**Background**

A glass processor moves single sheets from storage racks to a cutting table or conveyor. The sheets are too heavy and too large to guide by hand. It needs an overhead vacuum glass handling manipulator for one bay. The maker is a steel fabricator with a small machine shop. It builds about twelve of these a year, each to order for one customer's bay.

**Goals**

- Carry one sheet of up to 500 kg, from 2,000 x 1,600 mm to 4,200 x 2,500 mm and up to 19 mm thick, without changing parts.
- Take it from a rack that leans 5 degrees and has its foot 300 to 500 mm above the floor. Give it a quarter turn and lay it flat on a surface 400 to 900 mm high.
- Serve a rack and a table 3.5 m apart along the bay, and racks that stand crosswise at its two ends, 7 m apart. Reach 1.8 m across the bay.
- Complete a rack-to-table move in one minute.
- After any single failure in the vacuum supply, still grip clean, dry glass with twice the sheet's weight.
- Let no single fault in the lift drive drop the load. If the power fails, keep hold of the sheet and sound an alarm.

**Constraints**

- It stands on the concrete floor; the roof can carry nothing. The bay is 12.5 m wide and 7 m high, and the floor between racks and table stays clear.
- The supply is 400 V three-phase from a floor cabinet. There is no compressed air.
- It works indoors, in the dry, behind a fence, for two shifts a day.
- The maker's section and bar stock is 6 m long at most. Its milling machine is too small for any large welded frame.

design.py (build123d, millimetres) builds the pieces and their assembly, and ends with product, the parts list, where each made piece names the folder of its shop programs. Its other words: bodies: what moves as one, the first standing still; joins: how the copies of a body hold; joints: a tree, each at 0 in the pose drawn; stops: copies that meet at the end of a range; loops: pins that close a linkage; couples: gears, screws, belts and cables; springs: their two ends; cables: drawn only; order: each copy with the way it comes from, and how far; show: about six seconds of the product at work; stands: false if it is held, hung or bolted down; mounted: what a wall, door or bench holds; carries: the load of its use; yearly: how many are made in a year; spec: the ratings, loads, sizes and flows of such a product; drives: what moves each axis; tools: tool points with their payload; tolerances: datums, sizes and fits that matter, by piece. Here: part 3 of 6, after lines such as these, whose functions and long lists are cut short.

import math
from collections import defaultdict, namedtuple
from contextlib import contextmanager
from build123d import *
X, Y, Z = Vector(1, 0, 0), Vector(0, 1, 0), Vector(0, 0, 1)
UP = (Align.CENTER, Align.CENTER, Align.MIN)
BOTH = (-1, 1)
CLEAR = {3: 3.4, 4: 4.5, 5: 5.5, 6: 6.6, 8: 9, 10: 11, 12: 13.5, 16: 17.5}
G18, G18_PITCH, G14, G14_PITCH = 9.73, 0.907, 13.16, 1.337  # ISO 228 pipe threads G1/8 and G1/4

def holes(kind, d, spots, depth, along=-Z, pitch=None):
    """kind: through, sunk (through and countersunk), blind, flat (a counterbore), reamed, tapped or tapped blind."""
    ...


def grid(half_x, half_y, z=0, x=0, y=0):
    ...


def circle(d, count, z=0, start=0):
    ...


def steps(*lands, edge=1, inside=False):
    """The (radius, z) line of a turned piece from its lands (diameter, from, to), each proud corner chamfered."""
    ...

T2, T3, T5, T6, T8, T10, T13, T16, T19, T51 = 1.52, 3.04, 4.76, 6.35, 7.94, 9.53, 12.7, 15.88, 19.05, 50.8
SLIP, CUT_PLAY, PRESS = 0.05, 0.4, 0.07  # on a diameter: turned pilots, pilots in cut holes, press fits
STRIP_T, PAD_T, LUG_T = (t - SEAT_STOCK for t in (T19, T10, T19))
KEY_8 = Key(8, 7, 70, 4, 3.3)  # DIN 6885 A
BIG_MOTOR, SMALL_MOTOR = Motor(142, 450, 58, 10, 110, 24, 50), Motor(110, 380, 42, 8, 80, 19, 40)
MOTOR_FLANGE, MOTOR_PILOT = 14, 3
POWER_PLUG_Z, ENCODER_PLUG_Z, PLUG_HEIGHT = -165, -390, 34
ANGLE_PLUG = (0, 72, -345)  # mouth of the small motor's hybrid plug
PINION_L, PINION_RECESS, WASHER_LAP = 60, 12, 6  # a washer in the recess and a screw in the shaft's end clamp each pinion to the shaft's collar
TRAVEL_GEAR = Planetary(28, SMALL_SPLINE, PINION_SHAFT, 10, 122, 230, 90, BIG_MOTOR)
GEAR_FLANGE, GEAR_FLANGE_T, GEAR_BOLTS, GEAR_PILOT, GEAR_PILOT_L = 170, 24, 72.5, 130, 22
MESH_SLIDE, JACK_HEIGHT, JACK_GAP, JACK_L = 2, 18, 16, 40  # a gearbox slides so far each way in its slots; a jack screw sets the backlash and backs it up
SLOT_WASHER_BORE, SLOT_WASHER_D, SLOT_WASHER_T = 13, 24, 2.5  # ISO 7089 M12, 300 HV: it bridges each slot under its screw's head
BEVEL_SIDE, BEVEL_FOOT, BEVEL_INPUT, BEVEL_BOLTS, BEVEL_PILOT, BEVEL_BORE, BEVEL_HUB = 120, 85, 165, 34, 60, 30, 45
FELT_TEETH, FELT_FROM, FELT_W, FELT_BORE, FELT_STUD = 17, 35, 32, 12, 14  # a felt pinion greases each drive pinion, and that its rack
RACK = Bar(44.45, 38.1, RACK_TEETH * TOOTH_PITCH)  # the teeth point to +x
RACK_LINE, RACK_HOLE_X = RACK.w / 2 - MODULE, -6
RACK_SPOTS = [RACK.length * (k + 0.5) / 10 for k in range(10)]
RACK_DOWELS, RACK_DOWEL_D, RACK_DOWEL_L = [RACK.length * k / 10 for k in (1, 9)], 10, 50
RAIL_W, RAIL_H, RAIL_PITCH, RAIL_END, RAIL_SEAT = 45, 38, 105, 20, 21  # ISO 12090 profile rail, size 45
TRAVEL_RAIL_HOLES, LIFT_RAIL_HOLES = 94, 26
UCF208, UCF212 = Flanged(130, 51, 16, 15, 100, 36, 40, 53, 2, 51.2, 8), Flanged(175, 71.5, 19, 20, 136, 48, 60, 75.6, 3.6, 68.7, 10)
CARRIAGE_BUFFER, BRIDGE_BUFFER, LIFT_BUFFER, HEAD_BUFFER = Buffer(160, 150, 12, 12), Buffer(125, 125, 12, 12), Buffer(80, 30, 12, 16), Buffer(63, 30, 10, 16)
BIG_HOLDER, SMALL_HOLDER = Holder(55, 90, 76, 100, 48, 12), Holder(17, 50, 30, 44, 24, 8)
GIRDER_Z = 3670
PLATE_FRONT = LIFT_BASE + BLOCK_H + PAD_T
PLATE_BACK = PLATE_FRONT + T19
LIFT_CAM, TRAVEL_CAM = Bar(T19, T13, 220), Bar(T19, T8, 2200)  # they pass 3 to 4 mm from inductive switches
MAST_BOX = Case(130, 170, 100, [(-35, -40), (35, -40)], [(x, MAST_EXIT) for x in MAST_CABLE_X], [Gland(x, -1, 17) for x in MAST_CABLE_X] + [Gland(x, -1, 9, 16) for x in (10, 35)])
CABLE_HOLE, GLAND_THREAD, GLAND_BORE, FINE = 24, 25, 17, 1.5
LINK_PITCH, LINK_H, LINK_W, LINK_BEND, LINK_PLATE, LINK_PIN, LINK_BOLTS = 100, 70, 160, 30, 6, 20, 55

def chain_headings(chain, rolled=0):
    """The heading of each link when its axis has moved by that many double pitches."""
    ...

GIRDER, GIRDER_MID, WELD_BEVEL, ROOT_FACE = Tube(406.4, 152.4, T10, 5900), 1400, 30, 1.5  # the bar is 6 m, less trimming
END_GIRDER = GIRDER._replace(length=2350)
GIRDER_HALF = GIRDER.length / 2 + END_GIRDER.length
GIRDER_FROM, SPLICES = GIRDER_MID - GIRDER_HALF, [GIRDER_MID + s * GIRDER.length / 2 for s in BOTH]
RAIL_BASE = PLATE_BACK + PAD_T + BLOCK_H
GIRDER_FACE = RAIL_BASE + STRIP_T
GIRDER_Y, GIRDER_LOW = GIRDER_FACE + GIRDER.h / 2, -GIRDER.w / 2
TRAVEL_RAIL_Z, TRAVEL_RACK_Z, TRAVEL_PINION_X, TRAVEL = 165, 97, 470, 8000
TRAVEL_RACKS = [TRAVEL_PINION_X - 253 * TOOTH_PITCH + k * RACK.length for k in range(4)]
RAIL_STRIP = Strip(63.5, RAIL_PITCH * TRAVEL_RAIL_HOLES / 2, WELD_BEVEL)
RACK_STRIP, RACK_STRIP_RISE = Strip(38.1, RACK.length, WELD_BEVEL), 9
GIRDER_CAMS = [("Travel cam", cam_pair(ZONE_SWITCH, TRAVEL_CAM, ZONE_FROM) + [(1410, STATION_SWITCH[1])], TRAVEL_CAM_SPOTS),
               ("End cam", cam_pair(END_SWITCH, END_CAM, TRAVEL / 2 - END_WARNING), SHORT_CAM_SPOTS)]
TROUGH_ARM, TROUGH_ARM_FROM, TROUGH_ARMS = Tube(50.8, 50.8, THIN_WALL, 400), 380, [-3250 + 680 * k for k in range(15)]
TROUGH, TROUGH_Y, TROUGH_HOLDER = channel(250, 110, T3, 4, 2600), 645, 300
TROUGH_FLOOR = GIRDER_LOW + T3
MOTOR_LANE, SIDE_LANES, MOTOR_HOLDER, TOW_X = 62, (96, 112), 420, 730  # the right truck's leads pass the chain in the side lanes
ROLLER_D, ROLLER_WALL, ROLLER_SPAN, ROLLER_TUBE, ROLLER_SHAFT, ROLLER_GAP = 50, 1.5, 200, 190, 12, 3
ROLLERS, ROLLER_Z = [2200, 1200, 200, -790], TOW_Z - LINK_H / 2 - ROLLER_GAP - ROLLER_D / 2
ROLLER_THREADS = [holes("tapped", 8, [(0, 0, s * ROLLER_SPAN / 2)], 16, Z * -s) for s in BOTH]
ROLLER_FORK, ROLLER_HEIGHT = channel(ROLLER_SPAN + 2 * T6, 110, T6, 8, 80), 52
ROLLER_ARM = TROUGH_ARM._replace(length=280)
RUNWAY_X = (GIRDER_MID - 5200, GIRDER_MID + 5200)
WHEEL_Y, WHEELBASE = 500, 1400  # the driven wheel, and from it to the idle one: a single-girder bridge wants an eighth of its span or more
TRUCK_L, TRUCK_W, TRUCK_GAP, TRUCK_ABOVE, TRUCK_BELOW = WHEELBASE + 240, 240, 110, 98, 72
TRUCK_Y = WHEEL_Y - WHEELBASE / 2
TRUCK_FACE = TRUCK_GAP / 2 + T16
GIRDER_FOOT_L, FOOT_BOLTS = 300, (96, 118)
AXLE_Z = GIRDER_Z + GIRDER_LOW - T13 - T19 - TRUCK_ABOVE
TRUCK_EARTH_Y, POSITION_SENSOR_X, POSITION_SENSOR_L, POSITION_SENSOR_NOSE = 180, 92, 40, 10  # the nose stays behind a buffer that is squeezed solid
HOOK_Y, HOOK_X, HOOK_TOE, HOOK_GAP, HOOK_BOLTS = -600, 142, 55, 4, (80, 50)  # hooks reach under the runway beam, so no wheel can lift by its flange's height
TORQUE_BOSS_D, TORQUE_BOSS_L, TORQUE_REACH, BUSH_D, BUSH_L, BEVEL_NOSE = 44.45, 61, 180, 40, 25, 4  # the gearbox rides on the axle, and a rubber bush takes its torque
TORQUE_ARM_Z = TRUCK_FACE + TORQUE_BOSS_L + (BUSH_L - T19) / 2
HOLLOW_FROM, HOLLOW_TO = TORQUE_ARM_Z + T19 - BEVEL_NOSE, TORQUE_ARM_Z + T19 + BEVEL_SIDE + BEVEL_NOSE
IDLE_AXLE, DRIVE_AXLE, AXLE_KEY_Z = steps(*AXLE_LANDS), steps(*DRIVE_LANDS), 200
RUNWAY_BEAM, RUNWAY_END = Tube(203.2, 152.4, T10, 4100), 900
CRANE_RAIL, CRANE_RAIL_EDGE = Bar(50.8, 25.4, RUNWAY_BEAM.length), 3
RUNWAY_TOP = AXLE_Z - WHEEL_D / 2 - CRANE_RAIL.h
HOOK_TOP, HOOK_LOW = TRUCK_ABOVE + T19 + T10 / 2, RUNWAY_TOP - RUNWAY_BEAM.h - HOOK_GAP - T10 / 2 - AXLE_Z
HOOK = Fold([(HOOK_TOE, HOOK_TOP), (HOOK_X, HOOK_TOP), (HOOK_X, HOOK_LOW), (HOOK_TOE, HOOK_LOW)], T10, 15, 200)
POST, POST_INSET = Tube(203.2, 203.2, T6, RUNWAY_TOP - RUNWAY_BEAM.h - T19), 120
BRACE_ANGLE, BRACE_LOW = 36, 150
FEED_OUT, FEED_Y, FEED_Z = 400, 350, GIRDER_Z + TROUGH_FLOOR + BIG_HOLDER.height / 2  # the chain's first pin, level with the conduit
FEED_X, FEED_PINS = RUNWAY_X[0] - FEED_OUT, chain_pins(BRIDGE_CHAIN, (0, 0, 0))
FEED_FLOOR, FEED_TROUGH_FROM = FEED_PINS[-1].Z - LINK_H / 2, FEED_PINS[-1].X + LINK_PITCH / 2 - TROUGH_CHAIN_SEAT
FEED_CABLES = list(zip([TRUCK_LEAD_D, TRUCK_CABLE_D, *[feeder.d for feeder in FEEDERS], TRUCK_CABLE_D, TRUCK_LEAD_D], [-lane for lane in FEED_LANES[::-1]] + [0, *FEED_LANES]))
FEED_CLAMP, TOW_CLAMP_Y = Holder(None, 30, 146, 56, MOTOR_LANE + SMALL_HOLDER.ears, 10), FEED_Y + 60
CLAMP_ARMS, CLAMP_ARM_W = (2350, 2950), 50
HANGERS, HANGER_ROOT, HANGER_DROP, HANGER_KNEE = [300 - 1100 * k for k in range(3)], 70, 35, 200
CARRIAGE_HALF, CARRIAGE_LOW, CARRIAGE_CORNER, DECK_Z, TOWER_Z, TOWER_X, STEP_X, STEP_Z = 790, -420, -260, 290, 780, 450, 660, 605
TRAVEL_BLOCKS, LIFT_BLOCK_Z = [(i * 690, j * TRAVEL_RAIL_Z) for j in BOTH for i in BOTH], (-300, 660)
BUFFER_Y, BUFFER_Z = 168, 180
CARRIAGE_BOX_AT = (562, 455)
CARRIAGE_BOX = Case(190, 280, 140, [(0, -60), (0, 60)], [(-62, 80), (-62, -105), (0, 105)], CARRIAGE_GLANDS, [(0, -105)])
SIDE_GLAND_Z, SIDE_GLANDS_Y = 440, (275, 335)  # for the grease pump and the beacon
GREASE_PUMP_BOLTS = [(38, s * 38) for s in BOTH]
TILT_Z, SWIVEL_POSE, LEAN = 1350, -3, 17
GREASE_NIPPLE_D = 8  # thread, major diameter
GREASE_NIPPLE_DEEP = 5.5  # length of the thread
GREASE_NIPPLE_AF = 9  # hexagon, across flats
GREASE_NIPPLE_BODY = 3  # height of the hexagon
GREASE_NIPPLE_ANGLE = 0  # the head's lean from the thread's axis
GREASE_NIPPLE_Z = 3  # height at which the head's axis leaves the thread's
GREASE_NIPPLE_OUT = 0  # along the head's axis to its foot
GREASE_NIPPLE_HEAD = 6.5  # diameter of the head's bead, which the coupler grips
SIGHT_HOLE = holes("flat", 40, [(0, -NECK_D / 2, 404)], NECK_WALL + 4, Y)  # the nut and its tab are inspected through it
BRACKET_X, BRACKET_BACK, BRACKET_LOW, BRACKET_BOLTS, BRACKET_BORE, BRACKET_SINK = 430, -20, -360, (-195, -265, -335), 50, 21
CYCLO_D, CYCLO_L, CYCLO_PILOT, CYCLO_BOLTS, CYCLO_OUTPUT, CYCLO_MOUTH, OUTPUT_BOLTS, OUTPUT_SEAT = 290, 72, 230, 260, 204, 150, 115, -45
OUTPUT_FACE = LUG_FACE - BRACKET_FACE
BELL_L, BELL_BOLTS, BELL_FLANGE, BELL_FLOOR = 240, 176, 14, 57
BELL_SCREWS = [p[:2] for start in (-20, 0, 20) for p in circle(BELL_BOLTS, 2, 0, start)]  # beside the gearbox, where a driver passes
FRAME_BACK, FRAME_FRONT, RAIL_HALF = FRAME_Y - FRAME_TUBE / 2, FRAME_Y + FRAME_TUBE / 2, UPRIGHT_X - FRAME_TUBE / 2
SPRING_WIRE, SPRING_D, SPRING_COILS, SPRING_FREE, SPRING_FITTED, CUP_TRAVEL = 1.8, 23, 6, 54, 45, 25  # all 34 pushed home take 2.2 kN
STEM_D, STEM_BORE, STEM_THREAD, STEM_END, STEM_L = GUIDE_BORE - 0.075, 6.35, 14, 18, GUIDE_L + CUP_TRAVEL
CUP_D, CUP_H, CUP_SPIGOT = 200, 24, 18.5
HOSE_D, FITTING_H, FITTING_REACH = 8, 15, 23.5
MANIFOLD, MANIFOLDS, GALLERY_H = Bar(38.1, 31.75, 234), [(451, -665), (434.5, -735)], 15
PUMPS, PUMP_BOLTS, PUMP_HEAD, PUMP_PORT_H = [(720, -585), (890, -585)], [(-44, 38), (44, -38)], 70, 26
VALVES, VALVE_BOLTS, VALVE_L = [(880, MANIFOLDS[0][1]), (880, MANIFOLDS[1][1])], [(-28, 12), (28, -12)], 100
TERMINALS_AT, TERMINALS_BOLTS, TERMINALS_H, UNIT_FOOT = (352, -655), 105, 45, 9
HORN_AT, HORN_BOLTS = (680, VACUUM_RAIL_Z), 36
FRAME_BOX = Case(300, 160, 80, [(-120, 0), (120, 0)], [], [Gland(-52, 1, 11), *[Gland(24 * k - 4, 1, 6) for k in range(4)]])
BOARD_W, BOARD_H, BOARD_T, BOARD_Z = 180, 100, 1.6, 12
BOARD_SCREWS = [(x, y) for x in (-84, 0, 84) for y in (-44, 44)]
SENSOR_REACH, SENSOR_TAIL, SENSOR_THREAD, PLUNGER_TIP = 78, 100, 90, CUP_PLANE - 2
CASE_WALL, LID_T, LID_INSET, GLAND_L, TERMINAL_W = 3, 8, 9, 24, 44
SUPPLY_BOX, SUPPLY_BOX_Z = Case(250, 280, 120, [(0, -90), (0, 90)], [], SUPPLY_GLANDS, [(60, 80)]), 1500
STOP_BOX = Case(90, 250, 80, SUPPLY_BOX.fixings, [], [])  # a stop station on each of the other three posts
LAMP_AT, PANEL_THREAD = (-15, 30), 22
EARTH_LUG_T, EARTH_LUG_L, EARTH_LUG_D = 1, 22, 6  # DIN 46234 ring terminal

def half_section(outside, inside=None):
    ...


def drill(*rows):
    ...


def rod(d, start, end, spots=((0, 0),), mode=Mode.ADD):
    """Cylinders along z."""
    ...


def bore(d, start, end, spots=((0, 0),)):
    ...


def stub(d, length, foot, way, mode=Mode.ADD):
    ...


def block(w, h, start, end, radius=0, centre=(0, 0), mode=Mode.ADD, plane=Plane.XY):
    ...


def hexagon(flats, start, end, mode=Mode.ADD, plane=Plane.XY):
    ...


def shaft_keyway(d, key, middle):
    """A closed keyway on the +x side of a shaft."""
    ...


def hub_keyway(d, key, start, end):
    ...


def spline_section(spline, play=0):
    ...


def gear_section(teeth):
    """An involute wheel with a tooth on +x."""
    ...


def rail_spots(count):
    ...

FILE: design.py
def rotor_line(motor, play=0):
    """Encoder disc, brake disc, magnet drum and shaft."""
    marks = [(0.4 * motor.side, -0.94, -0.92), (motor.shaft, -0.92, -0.76), (0.7 * motor.side, -0.76, -0.73), (motor.shaft, -0.73, -0.56), (0.55 * motor.side, -0.56, -0.12), (motor.shaft, -0.12, 0)]
    line = []
    for d, a, b in marks:
        grow = play if d > motor.shaft else -play
        line += [(d / 2 + play, a * motor.length - grow), (d / 2 + play, b * motor.length + grow)]
    return line[:-1] + [(motor.shaft / 2 + play, motor.shaft_length)]


def make_motor_case(motor):
    side, length, corners = motor.side, motor.length, grid(motor.bolts, motor.bolts)
    with BuildPart() as case:
        block(side, side, -0.62 * length, 0, side / 7)
        block(side - 8, side - 8, -0.64 * length, -0.62 * length, side / 5)
        block(side, side, -0.88 * length, -0.64 * length, side / 4)  # brake
        revolve(half_section(steps((side - 8, -length, -0.87 * length), edge=4)), Axis.Z)  # encoder cap
        bore(0.7 * side, -length, 2 - length)
        for x, y, _ in grid(side / 2, side / 2):
            block(side - 2 * motor.bolts + 22, side - 2 * motor.bolts + 22, -length, -MOTOR_FLANGE, 11, (x, y), Mode.SUBTRACT)  # flutes for the driver
        bore(CLEAR[motor.screw], -MOTOR_FLANGE, 0, corners)
        rod(motor.pilot - SLIP, 0, MOTOR_PILOT)
        if motor is BIG_MOTOR:
            for z in (POWER_PLUG_Z, ENCODER_PLUG_Z + 20):
                stub(28, PLUG_HEIGHT, (0, side / 2, z), Y)  # keyed M23 plugs
        else:
            stub(24, 20, (0, side / 2, ANGLE_PLUG[2] + 45), Y)
            rod(28, ANGLE_PLUG[2], ANGLE_PLUG[2] + 60, [ANGLE_PLUG])
        revolve(half_section(rotor_line(motor, 0.05)), Axis.Z, mode=Mode.SUBTRACT)
    return case.part


def make_motor_rotor(motor):
    with BuildPart() as rotor:
        revolve(half_section(rotor_line(motor)), Axis.Z)
        block(6, 6, 10, motor.shaft_length - 4, centre=(motor.shaft / 2 - 0.5, 0))  # fitted key
    return rotor.part


def motor_holes(motor, plane):
    return holes("tapped", motor.screw, [plane.from_local_coords(p) for p in grid(motor.bolts, motor.bolts)], 20, plane.z_dir)


def motor_seat(motor, plane):
    """A gearbox's motor flange and the room of its input shaft; the plane's z points into the gearbox."""
    block(motor.side, motor.side, 0, 24, motor.side / 7, plane=plane)
    for d, start, length in ((motor.pilot, 0, MOTOR_PILOT + 1), (motor.shaft + 8, 0, 8), (44.1, 7.95, 52.1), (20.1, 8, 92.05)):
        stub(d, length, plane.origin + plane.z_dir * start, plane.z_dir, Mode.SUBTRACT)
    drill(motor_holes(motor, plane))


def make_gear_input(motor):
    with BuildPart() as shaft:
        rod(44, 8, 60)
        rod(20, 60, 100)
        bore(motor.shaft, 8, motor.shaft_length + 2)
        block(6, 6, 8, motor.shaft_length, centre=(motor.shaft / 2 - 0.3, 0), mode=Mode.SUBTRACT)
    return shaft.part


def carrier_line(gear, play=0):
    drum, collar, start = gear.body / 2 - 16 + play, gear.spline.major / 2 + 8 + play, 100.1 - gear.length - play
    return [(drum, start), (drum, play - 6), (collar, play - 6), (collar, gear.nose)]


def make_planetary_case(gear):
    with BuildPart() as case:
        with BuildSketch():
            RectangleRounded(GEAR_FLANGE, GEAR_FLANGE, 12)
            with Locations(*grid(GEAR_BOLTS, GEAR_BOLTS)):
                if gear.slots is None:
                    Circle(CLEAR[12] / 2, mode=Mode.SUBTRACT)
                else:
                    SlotCenterToCenter(2 * MESH_SLIDE, CLEAR[12], rotation=gear.slots, mode=Mode.SUBTRACT)
        extrude(amount=-GEAR_FLANGE_T)
        revolve(half_section(steps((gear.body + 10, -gear.length, 70 - gear.length), (gear.body, 70 - gear.length, -1),
                                   (GEAR_PILOT - SLIP, -1, GEAR_PILOT_L), (gear.spline.major + 60, GEAR_PILOT_L, gear.nose - 3))), Axis.Z)
        if gear.motor:
            motor_seat(gear.motor, Plane.XY.offset(-gear.length))
        else:
            rod(20, -gear.length - PLUG_HEIGHT, -gear.length)  # keyed plug of the brake's coil and monitoring switch
        revolve(half_section(carrier_line(gear, 0.06)), Axis.Z, mode=Mode.SUBTRACT)
    return case.part


def shaft_end_holes(gear):
    return [holes("tapped blind", gear.end_screw, [(0, 0, gear.nose + gear.shaft_length)], 26)] if gear.end_screw else []


def make_planetary_output(gear):
    with BuildPart() as output:
        revolve(half_section(steps((gear.spline.major - 0.2, gear.nose - 2, gear.nose + gear.shaft_length))), Axis.Z)
        extrude(spline_section(gear.spline, 0.02), gear.nose + gear.shaft_length, Z, mode=Mode.INTERSECT)
        revolve(half_section(carrier_line(gear)), Axis.Z)
        drill(*shaft_end_holes(gear))
    return output.part


def make_felt_axle():
    with BuildPart() as axle:
        rod(10, -FELT_STUD, 0)
        hexagon(19, 0, FELT_FROM - 0.1)
        rod(FELT_BORE - 0.1, 0, FELT_FROM + FELT_W + 1)
        rod(20, FELT_FROM + FELT_W + 0.1, FELT_FROM + FELT_W + 3)
    return axle.part


def make_felt_pinion():
    section = gear_section(FELT_TEETH)
    with BuildPart() as wheel:
        extrude(Plane.XY.offset(FELT_FROM) * section, FELT_W, Z)
        bore(FELT_BORE, FELT_FROM, FELT_FROM + FELT_W)
    return wheel.part


def make_torque_bush():
    # Its steel sleeve is drawn in one with the rubber
    with BuildPart() as bush:
        rod(24, 0, BUSH_L)
        rod(BUSH_D, (BUSH_L - T19) / 2, (BUSH_L + T19) / 2)
        bore(16.2, 0, BUSH_L)
    return bush.part


BEVEL_SEAT = Plane((0, BEVEL_INPUT, BEVEL_SIDE / 2), x_dir=-X, z_dir=-Y)
BEVEL_HOLES = holes("tapped", 10, grid(BEVEL_BOLTS, BEVEL_BOLTS), 20, Z)
CROWN_WHEEL = 2 * (BEVEL_INPUT - 100.1)


def make_bevel_case():
    with BuildPart() as case:
        block(BEVEL_SIDE + 26, BEVEL_FOOT + 95, 0, BEVEL_SIDE, 25, (0, (95 - BEVEL_FOOT) / 2))
        stub(96, BEVEL_INPUT - 90, (0, 90, BEVEL_SIDE / 2), Y)
        rod(BEVEL_PILOT - SLIP, -BEVEL_NOSE, BEVEL_SIDE + BEVEL_NOSE)
        motor_seat(SMALL_MOTOR, BEVEL_SEAT)
        bore(BEVEL_HUB + 0.1, -BEVEL_NOSE, BEVEL_SIDE + BEVEL_NOSE)
        bore(CROWN_WHEEL + 2, 44.95, 75.05)
        drill(BEVEL_HOLES)
    return case.part


def make_bevel_output():
    with BuildPart() as output:
        rod(BEVEL_HUB, -BEVEL_NOSE, BEVEL_SIDE + BEVEL_NOSE)
        rod(CROWN_WHEEL, 45, 75)
        bore(BEVEL_BORE, -BEVEL_NOSE, BEVEL_SIDE + BEVEL_NOSE)
        hub_keyway(BEVEL_BORE, KEY_8, -BEVEL_NOSE, BEVEL_SIDE + BEVEL_NOSE)
    return output.part


CYCLO_HOLES = holes("tapped", 8, [(*p, -CYCLO_L) for p in BELL_SCREWS], 14, Z)
CYCLO_KEY_Z = -CYCLO_L - BELL_L - 45


def make_cyclo_case():
    with BuildPart() as case:
        revolve(half_section(steps((CYCLO_D, -CYCLO_L, 0), (CYCLO_PILOT, 0, LUG_T + 4))), Axis.Z)
        bore(CYCLO_MOUTH, -CYCLO_L, 0)
        bore(CYCLO_OUTPUT + 0.1, -52.05, LUG_T + 4)
        bore(CYCLO_OUTPUT + 16.1, -30.05, 0.05)  # main bearing
        bore(CLEAR[12], -CYCLO_L, 0, circle(CYCLO_BOLTS, 12, 0, 15))
        drill(CYCLO_HOLES)
    return case.part


def make_cyclo_output():
    with BuildPart() as output:
        rod(CYCLO_OUTPUT, -52, OUTPUT_FACE)
        rod(CYCLO_OUTPUT + 16, -30, 0)
        rod(BRACKET_BORE - SLIP, OUTPUT_FACE, OUTPUT_FACE + 6)
        bore(BEVEL_BORE + 0.1, -52, 0)
        bore(44.1, -40.05, 0.05)
        bore(CLEAR[16], -52, OUTPUT_FACE, circle(OUTPUT_BOLTS, 8))
        bore(26, -52, OUTPUT_SEAT, circle(OUTPUT_BOLTS, 8))
    return output.part


def make_cyclo_input():
    with BuildPart() as shaft:
        rod(BEVEL_BORE - 0.02, CYCLO_KEY_Z - 40, 0)
        rod(44, -40, 0)
        shaft_keyway(BEVEL_BORE, KEY_8, CYCLO_KEY_Z)
    return shaft.part


def make_chain_link(end=False):
    """Its pin holes lie on the y axis and its own pins a pitch along x; +z is the outside of the bend."""
    half, lap = LINK_W / 2, LINK_PITCH - LINK_H / 2 - 1
    with BuildPart() as link:
        for side in BOTH:
            for pin, middle, face in ((0, lap / 2, half), (LINK_PITCH, LINK_PITCH - lap / 2, half - LINK_PLATE - 0.3)):
                stub(LINK_H, LINK_PLATE, (pin, side * face, 0), Y * -side)
                with Locations((middle, side * (face - LINK_PLATE / 2), 0)):
                    Box(lap, LINK_PLATE, LINK_H)
            with Locations((LINK_PITCH / 2, side * (half - LINK_PLATE), 0)):
                Box(2 * lap - LINK_PITCH, LINK_PLATE, LINK_H)
            stub(LINK_PIN, LINK_PLATE + 1, (LINK_PITCH, side * half, 0), Y * -side)
            stub(LINK_PIN + 0.3, LINK_PLATE, (0, side * half, 0), Y * -side, Mode.SUBTRACT)
        with Locations(*[(LINK_PITCH / 2 + i * 22, 0, j * (LINK_H - LINK_PLATE) / 2) for i in BOTH for j in BOTH]):
            Box(14, LINK_W - 2 * LINK_PLATE - 1, LINK_PLATE)  # crossbars
        with Locations(*[(LINK_PITCH / 2 - 22, 0, j * (LINK_H - LINK_PLATE) / 2) for j in BOTH]):
            Box(14, LINK_W, LINK_PLATE)
        if end:
            block(40, LINK_W - 2 * LINK_PLATE - 1, LINK_H / 2 - LINK_PLATE, LINK_H / 2, centre=(LINK_PITCH / 2, 0))
            bore(CLEAR[6], 0, LINK_H / 2, [(LINK_PITCH / 2, s * LINK_BOLTS) for s in BOTH])
    return link.part


def make_holder(holder):
    """A clamp for a conduit that runs along x."""
    with BuildPart() as clamp:
        block(holder.width, holder.height, -holder.length / 2, holder.length / 2, 6, (0, holder.height / 2), plane=Plane.YZ)
        block(holder.length, 2 * holder.ears + 18, 0, holder.foot, 5)
        stub(holder.bore, holder.length, (-holder.length / 2, 0, holder.height / 2), X, Mode.SUBTRACT)
        bore(CLEAR[6], 0, holder.foot, [(0, s * holder.ears) for s in BOTH])
    return clamp.part


def make_feed_clamp():
    """Strain relief for the cables that run along x; its two halves and their rubber inserts are drawn as one"""
    with BuildPart() as clamp:
        block(FEED_CLAMP.width, FEED_CLAMP.height, -FEED_CLAMP.length / 2, FEED_CLAMP.length / 2, 6, (0, FEED_CLAMP.height / 2), plane=Plane.YZ)
        block(FEED_CLAMP.length, 2 * FEED_CLAMP.ears + 18, 0, FEED_CLAMP.foot, 5)
        for d, lane in FEED_CABLES:
            stub(d, FEED_CLAMP.length, (-FEED_CLAMP.length / 2, lane, LINK_H / 2), X, Mode.SUBTRACT)
        bore(CLEAR[6], 0, FEED_CLAMP.foot, [(0, s * FEED_CLAMP.ears) for s in BOTH])
    return clamp.part


def make_roller_shaft():
    with BuildPart() as shaft:
        revolve(half_section(steps((ROLLER_SHAFT, -ROLLER_SPAN / 2, ROLLER_SPAN / 2))), Axis.Z)
        drill(*ROLLER_THREADS)
    return shaft.part


def make_roller_tube():
    with BuildPart() as tube:
        revolve(half_section(steps((ROLLER_D, -ROLLER_TUBE / 2, ROLLER_TUBE / 2), edge=2)), Axis.Z)
        rod(36, 1 - ROLLER_SPAN / 2, ROLLER_SPAN / 2 - 1)  # seals of the bearing housings
        bore(ROLLER_D - 2 * ROLLER_WALL, 20 - ROLLER_TUBE / 2, ROLLER_TUBE / 2 - 20)
        bore(ROLLER_SHAFT + 0.2, -ROLLER_SPAN / 2, ROLLER_SPAN / 2)
    return tube.part


def lid_holes(case):
    return holes("tapped", 4, grid(case.w / 2 - LID_INSET, case.h / 2 - LID_INSET, case.depth), 12)


def gland_foot(case, k):
    """Where a gland leaves the wall."""
    x, side, _, height = case.glands[k]
    return Vector(x, side * case.h / 2, height)


BOARD_HOLES = holes("tapped", 3, [(*p, BOARD_Z) for p in BOARD_SCREWS], 8)


def make_box(case):
    with BuildPart() as box:
        block(case.w, case.h, 0, case.depth, 8)
        block(case.w - 2 * CASE_WALL, case.h - 2 * CASE_WALL, CASE_WALL, case.depth, 5, mode=Mode.SUBTRACT)
        rod(14, CASE_WALL, case.depth, lid_holes(case).spots)
        drill(lid_holes(case))
        bore(CLEAR[6], 0, CASE_WALL, case.fixings + case.earths)
        for x, y in case.floor_holes:
            bore(CABLE_HOLE, 0, CASE_WALL, [(-x, y)])
        for k, (_, side, d, _) in enumerate(case.glands):
            foot = gland_foot(case, k)
            hexagon(d + 12, 0, 14, plane=Plane(foot, x_dir=Z, z_dir=Y * side))
            stub(d + 9, GLAND_L, foot, Y * side)
            stub(d, GLAND_L + CASE_WALL, foot - Y * (side * CASE_WALL), Y * side, Mode.SUBTRACT)
        if case is FRAME_BOX:
            rod(7, CASE_WALL, BOARD_Z, BOARD_SCREWS)
            drill(BOARD_HOLES)
        if case is CARRIAGE_BOX:
            for y in SIDE_GLANDS_Y:
                for d, mode in ((15, Mode.ADD), (6, Mode.SUBTRACT)):
                    stub(d, 13, (CASE_WALL - case.w / 2, SIDE_GLAND_Z - CARRIAGE_BOX_AT[1], y - PLATE_BACK), -X, mode)
        if case in (SUPPLY_BOX, STOP_BOX):
            block(case.w / 2, 44, case.h / 2 - 20, case.h / 2 + 30, 5, (0, case.depth / 2), plane=Plane.XZ)  # socket for the control cabinet's cable
        if case in (SUPPLY_BOX, CARRIAGE_BOX, MAST_BOX):
            block(case.w - 30, TERMINAL_W, CASE_WALL, gland_foot(case, len(case.glands) - 1).Z + 14)  # terminal rail
    return box.part


def lid_thread(spot):
    # Button and lamp sit in a plain 22.5 hole with their own ring nut, which is drawn as a thread in the lid
    return holes("tapped", PANEL_THREAD, [(*spot, LID_T)], LID_T, pitch=1)


def make_lid(case, spots=()):
    with BuildPart() as lid:
        block(case.w, case.h, 0, LID_T, 8)
        chamfer(lid.edges().group_by(Axis.Z)[-1], 2)
        bore(CLEAR[4], 0, LID_T, lid_holes(case).spots)
        drill(*[lid_thread(spot) for spot in spots])
    return lid.part


def screwed_unit(thread, length, lands, passage=0, flats=0):
    """A round unit on a male thread, seated on z = 0: lamp, button, gland, switch, gauge, filter or check valve."""
    with BuildPart() as unit:
        rod(thread, -length, 0)
        revolve(half_section(steps(*lands)), Axis.Z)
        if flats:
            hexagon(flats, 0, 6)
        if passage:
            bore(passage, -length, lands[-1][2])
    return unit.part


def make_stop_button():
    return screwed_unit(PANEL_THREAD, 45, [(29, 0, 16), (40, 16, 32)])


def make_signal_lamp():
    return screwed_unit(PANEL_THREAD, 35, [(29, 0, 12)])


def make_beacon():
    return screwed_unit(PANEL_THREAD, 9, [(62, 0, 50)])


def make_limit_switch():
    return screwed_unit(18, 95, [(18, 0, 25)], flats=24)


def make_position_sensor():
    return screwed_unit(18, POSITION_SENSOR_L, [(18, 0, POSITION_SENSOR_NOSE)], flats=24)


def make_grease_nipple_nipple():
    lean = math.radians(GREASE_NIPPLE_ANGLE)
    along = (math.sin(lean), 0, math.cos(lean))
    with BuildPart() as nipple:
        Cylinder(GREASE_NIPPLE_D / 2, GREASE_NIPPLE_DEEP, align=(Align.CENTER, Align.CENTER, Align.MAX))
        chamfer(nipple.edges().group_by(Axis.Z)[0], 0.6)
        with BuildSketch():
            RegularPolygon(GREASE_NIPPLE_AF / 2, 6, major_radius=False, rotation=30)  # a flat faces +x
        extrude(amount=GREASE_NIPPLE_BODY)
        with BuildSketch(Plane(origin=(0, 0, GREASE_NIPPLE_Z), x_dir=(along[2], 0, -along[0]), z_dir=(0, -1, 0))):  # half the head
            f = GREASE_NIPPLE_OUT
            Polygon((0, 0), (3, 0), (3, f), (2.45, f + 1.4), (2.45, f + 2.8), (GREASE_NIPPLE_HEAD / 2, f + 3.8), (GREASE_NIPPLE_HEAD / 2, f + 4.9), (1.6, f + 7.5), (0, f + 7.5), align=None)
        revolve(axis=Axis((0, 0, GREASE_NIPPLE_Z), along))
        with Locations(Plane(origin=(0, 0, GREASE_NIPPLE_Z), x_dir=(along[2], 0, -along[0]), z_dir=along).offset(GREASE_NIPPLE_OUT + 7.5)):
            Cylinder(1, 1, mode=Mode.SUBTRACT)
            with Locations((0, 0, -0.9)):
                Sphere(0.9)  # the ball that closes it
        with Locations((0, 0, -GREASE_NIPPLE_DEEP)):
            Cylinder(1.25, GREASE_NIPPLE_DEEP + GREASE_NIPPLE_Z, align=(Align.CENTER, Align.CENTER, Align.MIN), mode=Mode.SUBTRACT)
    return nipple.part


def make_sight_plug():
    with BuildPart() as plug:
        revolve(half_section(steps((SIGHT_HOLE.d, -14, 0), (SIGHT_HOLE.d + 10, 0, 3))), Axis.Z)
        bore(SIGHT_HOLE.d - 8, -14, 0)
    return plug.part


def make_cable_gland():
    return screwed_unit(GLAND_THREAD, 8, [(30, 0, 28)], GLAND_BORE, 33)


def make_earth_lug():
    with BuildPart() as lug:
        rod(11, 0, EARTH_LUG_T)
        block(12, 5, 0, EARTH_LUG_T, centre=(6, 0))
        stub(EARTH_LUG_D, 12, (EARTH_LUG_L, 0, EARTH_LUG_D / 2 + 0.2), -X)
        bore(6.5, 0, EARTH_LUG_T)
    return lug.part


def make_gauge():
    return screwed_unit(G18, 8, [(11, 0, 10), (40, 10, 34)], flats=12)


def make_vacuum_switch():
    return screwed_unit(G14, 9, [(18, 0, 8), (26, 8, 40)], flats=19)


def make_filter():
    return screwed_unit(G14, 9, [(18, 0, 8), (26, 8, 54), (15, 54, 70)], HOSE_D + 0.2, 19)


def make_check_valve():
    return screwed_unit(G14, 9, [(22, 0, 30), (15, 30, 45)], HOSE_D + 0.2, 24)


def make_grommet(hole, wall, passage):
    with BuildPart() as grommet:
        revolve(half_section(steps((hole + 2.5, -wall - 2, -wall), (hole, -wall, 0), (hole + 5, 0, 3), edge=0.5)), Axis.Z)
        bore(passage, -wall - 2, 3)
    return grommet.part


def make_fitting(ways, lever=False):
    """Push-in elbow, tee or angle ball valve, G1/8, with its mouths along x."""
    with BuildPart() as fitting:
        rod(G18, -6, 0)
        hexagon(13, 0, 5)
        block(15, 15, 5, FITTING_H + 7.5, 3)
        for way in ways:
            stub(14, FITTING_REACH, (0, 0, FITTING_H), X * way)
        if lever:
            block(24, 5, FITTING_H + 7.5, FITTING_H + 17, 2)  # drawn open and in one with the body
        bore(5.6, -6, FITTING_H)
        for way in ways:
            stub(HOSE_D + 0.2, FITTING_REACH + 4, (-4 * way, 0, FITTING_H), X * way, Mode.SUBTRACT)
    return fitting.part


def make_cup():
    """z = 0 is the spring's seat; the spigot is the stop of the sprung travel."""
    r, back = CUP_D / 2, CUP_TRAVEL - SPRING_FITTED
    outside = [(CUP_SPIGOT / 2, back), (CUP_SPIGOT / 2, 0), (22, 0), (26, 4), (r - 14, 6), (r - 10, 12), (r, CUP_H - 2), (r, CUP_H)]
    inside = [(STEM_THREAD / 2, back), (STEM_THREAD / 2, back + STEM_END + 3), (4, back + STEM_END + 3), (4, 15), (r - 14, 15), (r - 4, CUP_H)]
    with BuildPart() as cup:
        revolve(half_section(outside, inside), Axis.Z)
        block(16, 2, 14, 17)
        rod(3, 14, CUP_H)  # the touch valve's feeler is drawn pressed in and in one with the cup
    return cup.part


PUMP_PORT = holes("tapped", G14, [(PUMP_HEAD / 2, 0, PUMP_PORT_H)], 14, -X, G14_PITCH)


def make_pump():
    with BuildPart() as pump:
        block(104, 92, 0, UNIT_FOOT, 8)
        block(PUMP_HEAD, PUMP_HEAD, UNIT_FOOT, 46, 6)
        revolve(half_section(steps((90, 46, 120), (60, 120, 130), edge=3)), Axis.Z)
        bore(CLEAR[5], 0, UNIT_FOOT, PUMP_BOLTS)
        drill(PUMP_PORT)
    return pump.part


def make_valve():
    with BuildPart() as valve:
        block(72, 38, 0, 27, 3)
        block(38, 34, 27, 72, 4)  # coil and plug
        stub(16, VALVE_L, (-VALVE_L / 2, 0, GALLERY_H), X)
        stub(HOSE_D + 0.2, VALVE_L, (-VALVE_L / 2, 0, GALLERY_H), X, Mode.SUBTRACT)
        bore(CLEAR[5], 0, 27, VALVE_BOLTS)
    return valve.part


def make_terminal_row():
    with BuildPart() as row:
        block(30, 2 * TERMINALS_BOLTS + 16, 0, UNIT_FOOT)
        with Locations((0, 0, UNIT_FOOT)), GridLocations(0, 15, 1, 12):
            Box(42, 14, TERMINALS_H - UNIT_FOOT, align=UP)
        bore(CLEAR[5], 0, UNIT_FOOT, [(0, s * TERMINALS_BOLTS) for s in BOTH])
    return row.part


def make_horn():
    with BuildPart() as horn:
        block(2 * HORN_BOLTS + 16, 30, 0, 4, 4)
        block(56, 120, 0, 48, 6, (0, -35))
        with Locations((0, -55, 48)), GridLocations(0, 9, 1, 5):
            Box(36, 4, 6, mode=Mode.SUBTRACT)
        bore(CLEAR[6], 0, 4, [(s * HORN_BOLTS, 0) for s in BOTH])
    return horn.part


def make_glass_sensor(plunger=False):
    tip = FRAME_FRONT - T6 - PLUNGER_TIP
    with BuildPart() as sensor:
        rod(18, -SENSOR_THREAD, SENSOR_TAIL - 40)
        if plunger:
            revolve(half_section(steps((15, tip, tip + 6), (8, tip + 6, 2 - SENSOR_THREAD))), Axis.Z)  # the sprung plunger is drawn in one with the body
        hexagon(24, 0, 6)
        block(40, 64, SENSOR_TAIL - 45, SENSOR_TAIL, 6)
    return sensor.part


def make_grease_pump():
    with BuildPart() as pump:
        block(92, 92, 0, 4, 6)
        revolve(half_section(steps((84, 4, 330), edge=6)), Axis.Z)
        bore(CLEAR[6], 0, 4, GREASE_PUMP_BOLTS)
    return pump.part


def make_distributor():
    with BuildPart() as unit:
        block(116, 22, 0, 4, 4)
        block(60, 50, 0, 30, centre=(0, 25))
        stub(60, 120, (-60, 45, 32), X)
        bore(CLEAR[6], 0, 4, [(s * 48, 0) for s in BOTH])
    return unit.part


BEACON_H = 215
BEACON_SOCKET = holes("tapped", PANEL_THREAD, [(0, 0, BEACON_H)], 12, pitch=1)


def make_beacon_pole():
    with BuildPart() as pole:
        rod(12, -T10, 0)
        revolve(half_section(steps((40, 0, 12), (22, 12, 110), (46, 110, 160), (30, 160, 185), (60, 185, BEACON_H))), Axis.Z)
        drill(BEACON_SOCKET)
    return pole.part


# ======== Where each copy goes, in the order of assembly
PLACES, BODIES, JOINS, BENCHES = defaultdict(list), defaultdict(list), [], [[]]


def at(origin, z=Z, x=X):
    return Plane(origin, x_dir=x, z_dir=z).location


def front(y, x=0, z=0):
    """A sketch in x and z that grows toward -y."""
    return at((x, y, z), -Y, X)


def side(x, y=0, z=0):
    """A sketch in y and z that grows toward +x."""
    return at((x, y, z), X, Y)


def point(place, p=(0, 0, 0)):
    return [round(v, 3) for v in (place * Pos(Vector(p))).position]


def heading_of(place, way=Z):
    return [round(v, 6) for v in (place * Pos(way)).position - place.position]


def fit(piece, body, places, way=Z, travel=400, together=False):
    """Places copies in one step of the order, or adds them to the last one, and gives their names."""
    places = places if isinstance(places, list) else [places]
    names = [f"{piece}-{len(PLACES[piece]) + k + 1}" for k in range(len(places))]
    PLACES[piece] += places
    for k, name in enumerate(names):
        BODIES[body[k] if isinstance(body, list) else body].append(name)
    if together:
        BENCHES[-1][-1]["put"] += names
    else:
        BENCHES[-1].append({"put": list(names), "from": list(way), "travel": travel})
    return names


def seat(piece, body, places, travel=150):
    """Copies that come down their own z axis."""
    return fit(piece, body, places, heading_of(places[0] if isinstance(places, list) else places), travel)


def screw(d, length, body, place, spots, z=0, flip=False, clear=5):
    return seat(f"Screw M{d}x{length}", body, [place * Pos(p[0], p[1], z) * Rot(180 * flip, 0, 0) for p in spots], length + clear)


def join(how, some, others):
    JOINS.extend([a, b, how] for a in some for b in others)


def weld(piece, body, places, onto, way=Z, travel=400):
    names = fit(piece, body, places, way, travel)
    join("weld", names, onto)
    return names


def key_in(name, body, shaft, d, key, middle):
    seat(name, body, shaft * at((d / 2 - key.shaft_depth, 0, middle), X, Z), 30)


@contextmanager
def aside(name, way=None, travel=None, path=None):
    BENCHES.append([])
    yield
    built = BENCHES.pop()
    BENCHES[-1] += [{"group": name, "steps": built}, {"put": [f"@{name}"], **({"path": [list(move) for move in path]} if path else {"from": list(way), "travel": travel})}]


def fit_motor(name, motor, body, rotor, place, plug_turn=0):
    way = heading_of(place, -Z)
    parts = fit(name, body, place * Rot(0, 0, plug_turn), way, 200) + fit(f"{name} rotor", rotor, place, together=True)
    screw(motor.screw, 30, body, place, grid(motor.bolts, motor.bolts), -MOTOR_FLANGE, True)
    return parts


def fit_end_washer(gear, body, place):
    seat("Small end washer" if gear is TRAVEL_GEAR else "Big end washer", body, place)
    screw(gear.end_screw, 30, body, place, [(0, 0)], T10)

def fit_planetary(axis, gear, body, output, case, shaft, pinion=None):
    """The gearbox or brake is fitted with its pinion, and goes through its pilot hole."""
    name, rotor = f"{axis.capitalize()} gearbox" if gear.motor else "Safety brake", f"{axis} rotor"
    with aside(f"{axis} gear", heading_of(case, -Z), 300):
        fit(name, body, case)
        fit(f"{name} output", output, shaft, together=True)
        if gear.motor:
            fit(f"{name} input", rotor, case * Pos(0, 0, -gear.length), together=True)
        if pinion:
            seat(pinion, output, shaft * Pos(0, 0, gear.nose))
            fit_end_washer(gear, output, shaft * Pos(0, 0, gear.nose + PINION_L - PINION_RECESS))
    bolts, slotted = grid(GEAR_BOLTS, GEAR_BOLTS, -GEAR_FLANGE_T), gear.slots is not None
    if slotted:
        for s in BOTH:  # from the sides, as a motor's flange overhangs them
            fit("Washer M12", body, [case * Pos(p) * Rot(180, 0, 0) for p in bolts if s * p[0] > 0], heading_of(case, X * s), 2 * SLOT_WASHER_D)
    screw(12, 40, body, case, bolts, -GEAR_FLANGE_T - SLOT_WASHER_T * slotted, True, gear.length)
    if gear.motor:
        return fit_motor("Big servo" if gear.motor is BIG_MOTOR else "Small servo", gear.motor, body, rotor, case * Pos(0, 0, -gear.length))


def fit_felt(body, spot, face, way, angle):
    place = LEVEL * at((spot[0], face, spot[1]), way, X.rotate(Axis.Y, -angle))
    seat("Felt pinion axle", "carriage", place, 100)
    fit("Felt pinion", body, place, together=True)


def fit_rack(body, place, face):
    """face: the side, along its own y, that looks away from the strip. It is clocked and screwed down, then reamed and pinned."""
    top = place * at((RACK_HOLE_X, face * RACK.h / 2, 0), Y * face, Z)
    rack = fit("Rack", body, place, heading_of(top))
    screw(10, 55, body, top, [(spot, 0) for spot in RACK_SPOTS])
    join("press", seat("Rack dowel", body, [top * Pos(spot, 0, -RACK_DOWEL_L) for spot in RACK_DOWELS]), rack)


def fit_chain(name, chain, place, pins, near_body, far_body, bolt):
    """Gives the places of the links and their bodies."""
    links = [place * Pos(pin) * Rot(0, -heading, 0) for pin, heading in zip(pins, chain_headings(chain))]
    bodies = [near_body] + [f"{name} {k}" for k in range(1, len(links) - 1)] + [far_body]
    for k in (0, -1):
        fit("Chain end", bodies[k], links[k], heading_of(links[k], -Z), 150)
        screw(6, bolt, bodies[k], links[k], [(LINK_PITCH / 2, s * LINK_BOLTS) for s in BOTH], LINK_H / 2 - LINK_PLATE, True)
    for body, link in zip(bodies[1:-1], links[1:-1]):
        BENCHES[-1][-1] = {"put": fit("Chain link", body, link), "in_place": "opened"}  # its side plates spring over the pins of the link before
    return links, bodies


def fit_bevel(body, output, rotor, place):
    fit("Bevel gearbox", body, place)
    fit("Bevel gearbox output", output, place, together=True)
    fit("Bevel gearbox input", rotor, place * BEVEL_SEAT.location, together=True)


def fit_bearing(name, unit, body, shaft, place, bolt):
    seat(name, body, place, 250)
    fit(f"{name} ring", shaft, place, together=True)
    screw(*bolt, body, place, grid(unit.bolts, unit.bolts), unit.flange)
    seat(f"Set screw M{unit.grub}x8", shaft, place * at((unit.bore / 2 + 7.99, 0, unit.ring_to - unit.grub), X, Z), 30)


def fit_earth(body, place):
    """An earth point on bare metal; its wire leaves along x."""
    seat("Earth lug", body, place, 30)
    screw(6, 12, body, place, [(0, 0)], EARTH_LUG_T)


def fit_box(name, case, body, place):
    seat(name, body, place, 250)
    screw(6, 10, body, place, case.fixings, CASE_WALL, clear=case.depth)
    for spot in case.earths:
        fit_earth(body, place * Pos(*spot, CASE_WALL) * Rot(0, 0, 180))
    if case is MAST_BOX:
        seat("Cable grommet", body, [place * Pos(*spot, CASE_WALL) for spot in case.floor_holes])
    if case is FRAME_BOX:
        seat("Board", body, place * Pos(0, 0, BOARD_Z))
        screw(3, 8, body, place, BOARD_SCREWS, BOARD_Z + BOARD_T)
    seat(f"{name} lid", body, place * Pos(0, 0, case.depth))
    screw(4, 16, body, place, lid_holes(case).spots, case.depth + LID_T)


def fit_holder(body, place, holder=BIG_HOLDER):
    seat("Conduit holder" if holder is BIG_HOLDER else "Cable holder", body, place)
    screw(6, holder.foot + 8, body, place, [(0, s * holder.ears) for s in BOTH], holder.foot, clear=holder.height)


def fit_trough_holder(place, holder):
    fit_holder("bridge", place, holder)
    seat("Nut M6", "bridge", [place * at((0, s * holder.ears, -T3), -Z) for s in BOTH], 30)


def fit_feed_clamp(body, place):
    seat("Feed clamp", body, place, 80)
    screw(6, 20, body, place, [(0, s * FEED_CLAMP.ears) for s in BOTH], FEED_CLAMP.foot, clear=FEED_CLAMP.height)


def fit_rail(axis, body, place, count, blocks):
    """The blocks are pushed along the rail for the screws that lie under them."""
    seat(f"{axis} rail", body, place, 400)
    names = fit(f"{axis} block", "carriage", [place * Pos(x, 0, 0) for x in blocks], together=True)
    covered = [p for p in rail_spots(count) if any(abs(p[0] - x) < RAIL_PITCH for x in blocks)]
    screw(12, 35, body, place, [p for p in rail_spots(count) if p not in covered], RAIL_SEAT, clear=RAIL_H)
    screw(12, 35, body, place, covered, RAIL_SEAT, clear=RAIL_H)
    BENCHES[-1][-1]["aside"] = {name: heading_of(place, X * (2 * RAIL_PITCH)) for name in names}


LEVEL = Pos(0, 0, GIRDER_Z)
FEED = at((FEED_X, FEED_Y, FEED_Z), Z, -Y)
NECK = Pos(0, 0, TILT_Z)
HEAD = NECK * Rot(0, 0, SWIVEL_POSE)
FRAME = HEAD * Rot(-LEAN, 0, 0)
U, W, V = (Vector(heading_of(FRAME, way)) for way in (X, Y, Z))

# ---- Runways
POST_Y = (RUNWAY_END - POST_INSET, RUNWAY_END - RUNWAY_BEAM.length + POST_INSET)
POST_TURNS = ((0, 180), (0, 0))  # the supply box looks outward, the stop stations toward the work
for n, x in enumerate(RUNWAY_X):
    with aside(f"runway {n + 1}", Z, 500):
        beam = fit("Runway beam", "ground", front(RUNWAY_END, x, RUNWAY_TOP - RUNWAY_BEAM.h / 2))
        posts = weld("Post", "ground", [Pos(x, y, T19) * Rot(0, 0, turn) for y, turn in zip(POST_Y, POST_TURNS[n])], beam, -Z)
        for y, post in zip(POST_Y, posts):
            weld("Base plate", "ground", Pos(x, y, 0), [post], -Z)
        weld("Brace", "ground", Pos(x, POST_Y[1] + POST.h / 2, BRACE_LOW) * Rot(BRACE_ANGLE, 0, 0) * at((0, 0, 0), Y, Z), posts, X)
        weld("Crane rail", "ground", front(RUNWAY_END, x, RUNWAY_TOP + CRANE_RAIL.h / 2), beam)
        for y, way in ((RUNWAY_END + T19, Y), (RUNWAY_END - RUNWAY_BEAM.length, -Y)):
            weld("Runway stop", "ground", front(y, x, RUNWAY_TOP - RUNWAY_BEAM.h), beam, way)
        if n == 0:
            hangers = weld("Trough hanger", "ground", [front(y + T10 / 2, x, RUNWAY_TOP - RUNWAY_BEAM.h) for y in HANGERS], beam, -Z, 200)
            weld("Runway trough", "ground", FEED * side(FEED_TROUGH_FROM, 0, FEED_FLOOR - T3), hangers)
            weld("Clamp arm", "ground", [front(POST_Y[0] + LINK_H / 2 + T10, 0, z) for z in CLAMP_ARMS], posts[:1], -X)
SUPPLY = at((RUNWAY_X[0] - POST.w / 2, POST_Y[0], SUPPLY_BOX_Z), -X, -Y)
fit_box("Supply box", SUPPLY_BOX, "ground", SUPPLY)
seat("Stop button", "ground", SUPPLY * Pos(0, 0, SUPPLY_BOX.depth + LID_T))
STOP_STATIONS = [post * at((-POST.w / 2, 0, SUPPLY_BOX_Z - T19), -X, -Y) for post in PLACES["Post"][1:]]
for station in STOP_STATIONS:
    fit_box("Stop box", STOP_BOX, "ground", station)
    seat("Stop button", "ground", station * Pos(0, 0, STOP_BOX.depth + LID_T))

# ---- End trucks
BRIDGE_MOTORS, BRIDGE_PLUGS = [], []
for x, s, hand in zip(RUNWAY_X, BOTH, ("left", "right")):
    truck = Pos(x, 0, AXLE_Z)
    with aside(f"{hand} truck", Z, 500):
        top = fit("Truck top", "bridge", truck * Pos(0, 0, TRUCK_ABOVE))
        sides = weld("Truck side", "bridge", [truck * side(-TRUCK_FACE, TRUCK_Y), truck * side(TRUCK_GAP / 2, TRUCK_Y)], top, -Z)
        for k in BOTH:
            weld("Truck end", "bridge", truck * at((0, TRUCK_Y + k * TRUCK_L / 2, 0), Y * k, X * -k), sides, Y * k)
        weld("Torque boss", "bridge", truck * at((s * TRUCK_FACE, WHEEL_Y - TORQUE_REACH, 0), X * s, Y), [sides[s > 0]], X * s)
        for k, kind in zip(BOTH, ("idle", "drive")):  # the driven wheel is the one under the girder, which has most of the weight
            axle, body = truck * at((0, TRUCK_Y + k * WHEELBASE / 2, 0), X * s, Y * s), f"{hand} {kind} wheel"
            with aside(f"{body}set", -Z, 300):
                join("press", fit(f"{kind.capitalize()} axle", body, axle), fit("Wheel" if s < 0 else "Float wheel", body, axle, X * -s, 250))
            for j in BOTH:
                fit_bearing("Wheel bearing", UCF208, "bridge", body, truck * at((j * TRUCK_FACE, TRUCK_Y + k * WHEELBASE / 2, 0), X * j, -Z), (14, 30))
            seat("Bridge buffer", "bridge", truck * at((0, TRUCK_Y + k * (TRUCK_L / 2 + T13), 0), Y * k))
        seat("Position sensor", "bridge", truck * at((s * POSITION_SENSOR_X, TRUCK_Y + TRUCK_L / 2 + T13, 0), Y, Z))  # measures to the runway stop, as the wheels creep
        fit_earth("bridge", truck * at((0, TRUCK_EARTH_Y, TRUCK_ABOVE + T19), Z, X * s))
        axle = truck * at((0, WHEEL_Y, 0), X * s, Y * s)
        gearbox = axle * Pos(0, 0, TORQUE_ARM_Z + T19)
        arm = truck * at((s * TORQUE_ARM_Z, WHEEL_Y, 0), X * s, -Y)
        key_in("Key 8", f"{hand} drive wheel", axle, BEVEL_BORE, KEY_8, AXLE_KEY_Z)
        with aside(f"{hand} bridge gear", X * s, 300):
            fit_bevel("bridge", f"{hand} drive wheel", f"{hand} rotor", gearbox)
            lever = fit("Torque arm", "bridge", arm, X * -s)
            screw(10, 35, "bridge", arm, grid(BEVEL_BOLTS, BEVEL_BOLTS), 0, True)
            join("press", seat("Torque bush", "bridge", arm * Pos(TORQUE_REACH, 0, (T19 - BUSH_L) / 2)), lever)
        fit_end_washer(TRAVEL_GEAR, f"{hand} drive wheel", axle * Pos(0, 0, HOLLOW_TO))
        screw(16, 50, "bridge", arm, [(TORQUE_REACH, 0)], (T19 + BUSH_L) / 2)
        BRIDGE_MOTORS.append(fit_motor("Small servo", SMALL_MOTOR, "bridge", f"{hand} rotor", gearbox * BEVEL_SEAT.location, 180))
        BRIDGE_PLUGS.append(Vector(point(PLACES["Small servo"][-1], ANGLE_PLUG)))
    for j in BOTH:
        hook = fit("Truck hook", "bridge", truck * at((0, HOOK_Y + j * HOOK.width / 2, 0), Y * -j, X * j), X * j)
        if s == j == -1:
            BENCHES[-1][-1] = {"put": hook, "path": [[-100, 0, 0], [0, 0, 450]]}  # it is lowered between the truck and the runway's trough
    screw(12, 25, "bridge", truck, grid(*HOOK_BOLTS, y=HOOK_Y), HOOK_TOP + T10 / 2)


# ---- Girder
def lengthwise(x, y, z):
    return at((x, y, z), X, -Z)


def under(start, length=0):
    """The lengths of the girder that this stretch lies on."""
    ends = [GIRDER_FROM, *SPLICES, GIRDER_MID + GIRDER_HALF]
    return [f"{name} girder-1" for name, left, right in zip(("Left", "Middle", "Right"), ends, ends[1:]) if start < right and start + length > left]


def weld_strips(name, strip, starts, z):
    """A row of strips, butt welded to each other."""
    last = []
    for x in starts:
        last = weld(name, "bridge", LEVEL * lengthwise(x, GIRDER_FACE - T19 / 2, z), under(x, strip.length) + last, -Y)


TROUGH_HOLDERS = [GIRDER_FROM + k * TROUGH.width + TROUGH_HOLDER for k in (0, 2)]
ROLLER_BODIES = [f"chain roller {k + 1}" for k in range(len(ROLLERS))]
with aside("girder", Z, 800):
    middle = fit("Middle girder", "bridge", LEVEL * lengthwise(SPLICES[0], GIRDER_Y, 0))
    for s, name, splice, x in zip(BOTH, ("Left girder", "Right girder"), SPLICES, RUNWAY_X):
        ring = weld("Splice ring", "bridge", LEVEL * lengthwise(splice - T19 / 2, GIRDER_Y, 0), middle, X * s)
        end = weld(name, "bridge", LEVEL * lengthwise(splice - END_GIRDER.length * (s < 0), GIRDER_Y, 0), middle + ring, X * s)
        cap = weld("Girder cap", "bridge", LEVEL * at((GIRDER_MID + s * GIRDER_HALF, GIRDER_Y, 0), X * s, Z), end, X * s)
        if s < 0:
            weld("Tow arm", "bridge", Pos(0, 0, FEED_Z + LINK_H / 2), cap, -X)
        weld("Girder foot", "bridge", LEVEL * Pos(x, GIRDER_Y, GIRDER_LOW - T13), end, -Z)
        reach = TRAVEL / 2 + CARRIAGE_HALF + T13 + CARRIAGE_BUFFER.length
        stop = weld("Travel stop", "bridge", LEVEL * side(GIRDER_MID + s * reach - T19 * (s < 0)), end, -Y)
        weld("Travel gusset", "bridge", LEVEL * at((GIRDER_MID + s * (reach + T19), 0, BUFFER_Z - T13 * (s > 0)), Z * s, X * s), end + stop, -Y)
    for k in BOTH:
        weld_strips("Rail strip", RAIL_STRIP, (GIRDER_MID - RAIL_STRIP.length, GIRDER_MID), k * TRAVEL_RAIL_Z)
    weld_strips("Rack strip", RACK_STRIP, TRAVEL_RACKS, TRAVEL_RACK_Z + RACK_STRIP_RISE)
    arms = {x: weld("Trough arm", "bridge", LEVEL * at((x, TROUGH_ARM_FROM, GIRDER_LOW - TROUGH_ARM.w / 2), Y, Z), under(x), -Z)[0] for x in TROUGH_ARMS}
    for x in (GIRDER_FROM + k * TROUGH.width for k in range(4)):
        weld("Trough", "bridge", LEVEL * side(x, TROUGH_Y, GIRDER_LOW), [name for spot, name in arms.items() if x < spot < x + TROUGH.width], Y)
    for x in ROLLERS:
        arm = weld("Roller arm", "bridge", LEVEL * at((x, GIRDER_FACE + GIRDER.h, ROLLER_Z - ROLLER_HEIGHT - ROLLER_ARM.h / 2), Y), under(x), Y)
        weld("Roller fork", "bridge", LEVEL * side(x - ROLLER_FORK.width / 2, TROUGH_Y, ROLLER_Z - ROLLER_HEIGHT), arm)
    for x in TRAVEL_RACKS:
        fit_rack("bridge", LEVEL * lengthwise(x, RAIL_BASE - RACK.h / 2, TRAVEL_RACK_Z), -1)
    for name, cams, spots in GIRDER_CAMS:
        for x, z in cams:
            fit(name, "bridge", LEVEL * lengthwise(x, GIRDER_FACE - TRAVEL_CAM.h / 2, z), -Y)
            seat("Sunk screw M6x20", "bridge", [LEVEL * front(GIRDER_FACE - TRAVEL_CAM.h, x + spot, z) for spot in spots])
    for z in (-TRAVEL_RAIL_Z, TRAVEL_RAIL_Z):
        start = GIRDER_MID - (TRAVEL_RAIL_HOLES - 1) * RAIL_PITCH / 2 - RAIL_END
        fit_rail("Travel", "bridge", LEVEL * front(RAIL_BASE, start, z), TRAVEL_RAIL_HOLES, [x - start for x, height in TRAVEL_BLOCKS if height == z])
    for x in TROUGH_HOLDERS:
        fit_trough_holder(LEVEL * Pos(x, TROUGH_Y, TROUGH_FLOOR), BIG_HOLDER)
    for s in BOTH:
        fit_trough_holder(LEVEL * Pos(GIRDER_FROM + MOTOR_HOLDER, TROUGH_Y + s * MOTOR_LANE, TROUGH_FLOOR), SMALL_HOLDER)
    for body, x in zip(ROLLER_BODIES, ROLLERS):
        fit("Roller shaft", "bridge", LEVEL * at((x, TROUGH_Y, ROLLER_Z), Y), Z, 150)
        fit("Roller tube", body, PLACES["Roller shaft"][-1], together=True)
        for s in BOTH:
            seat("Screw with thread lock M8x20", "bridge", LEVEL * at((x, TROUGH_Y + s * (ROLLER_SPAN / 2 + T6), ROLLER_Z), Y * s), 25)
for x in RUNWAY_X:
    screw(16, 30, "bridge", LEVEL * Pos(x, GIRDER_Y, GIRDER_LOW), grid(*FOOT_BOLTS))

# ---- Carriage and mast
PLATE, PLATE_REAR = LEVEL * front(PLATE_FRONT), LEVEL * front(PLATE_BACK)
JUNCTION = LEVEL * at((CARRIAGE_BOX_AT[0], PLATE_BACK, CARRIAGE_BOX_AT[1]), Y, -X)
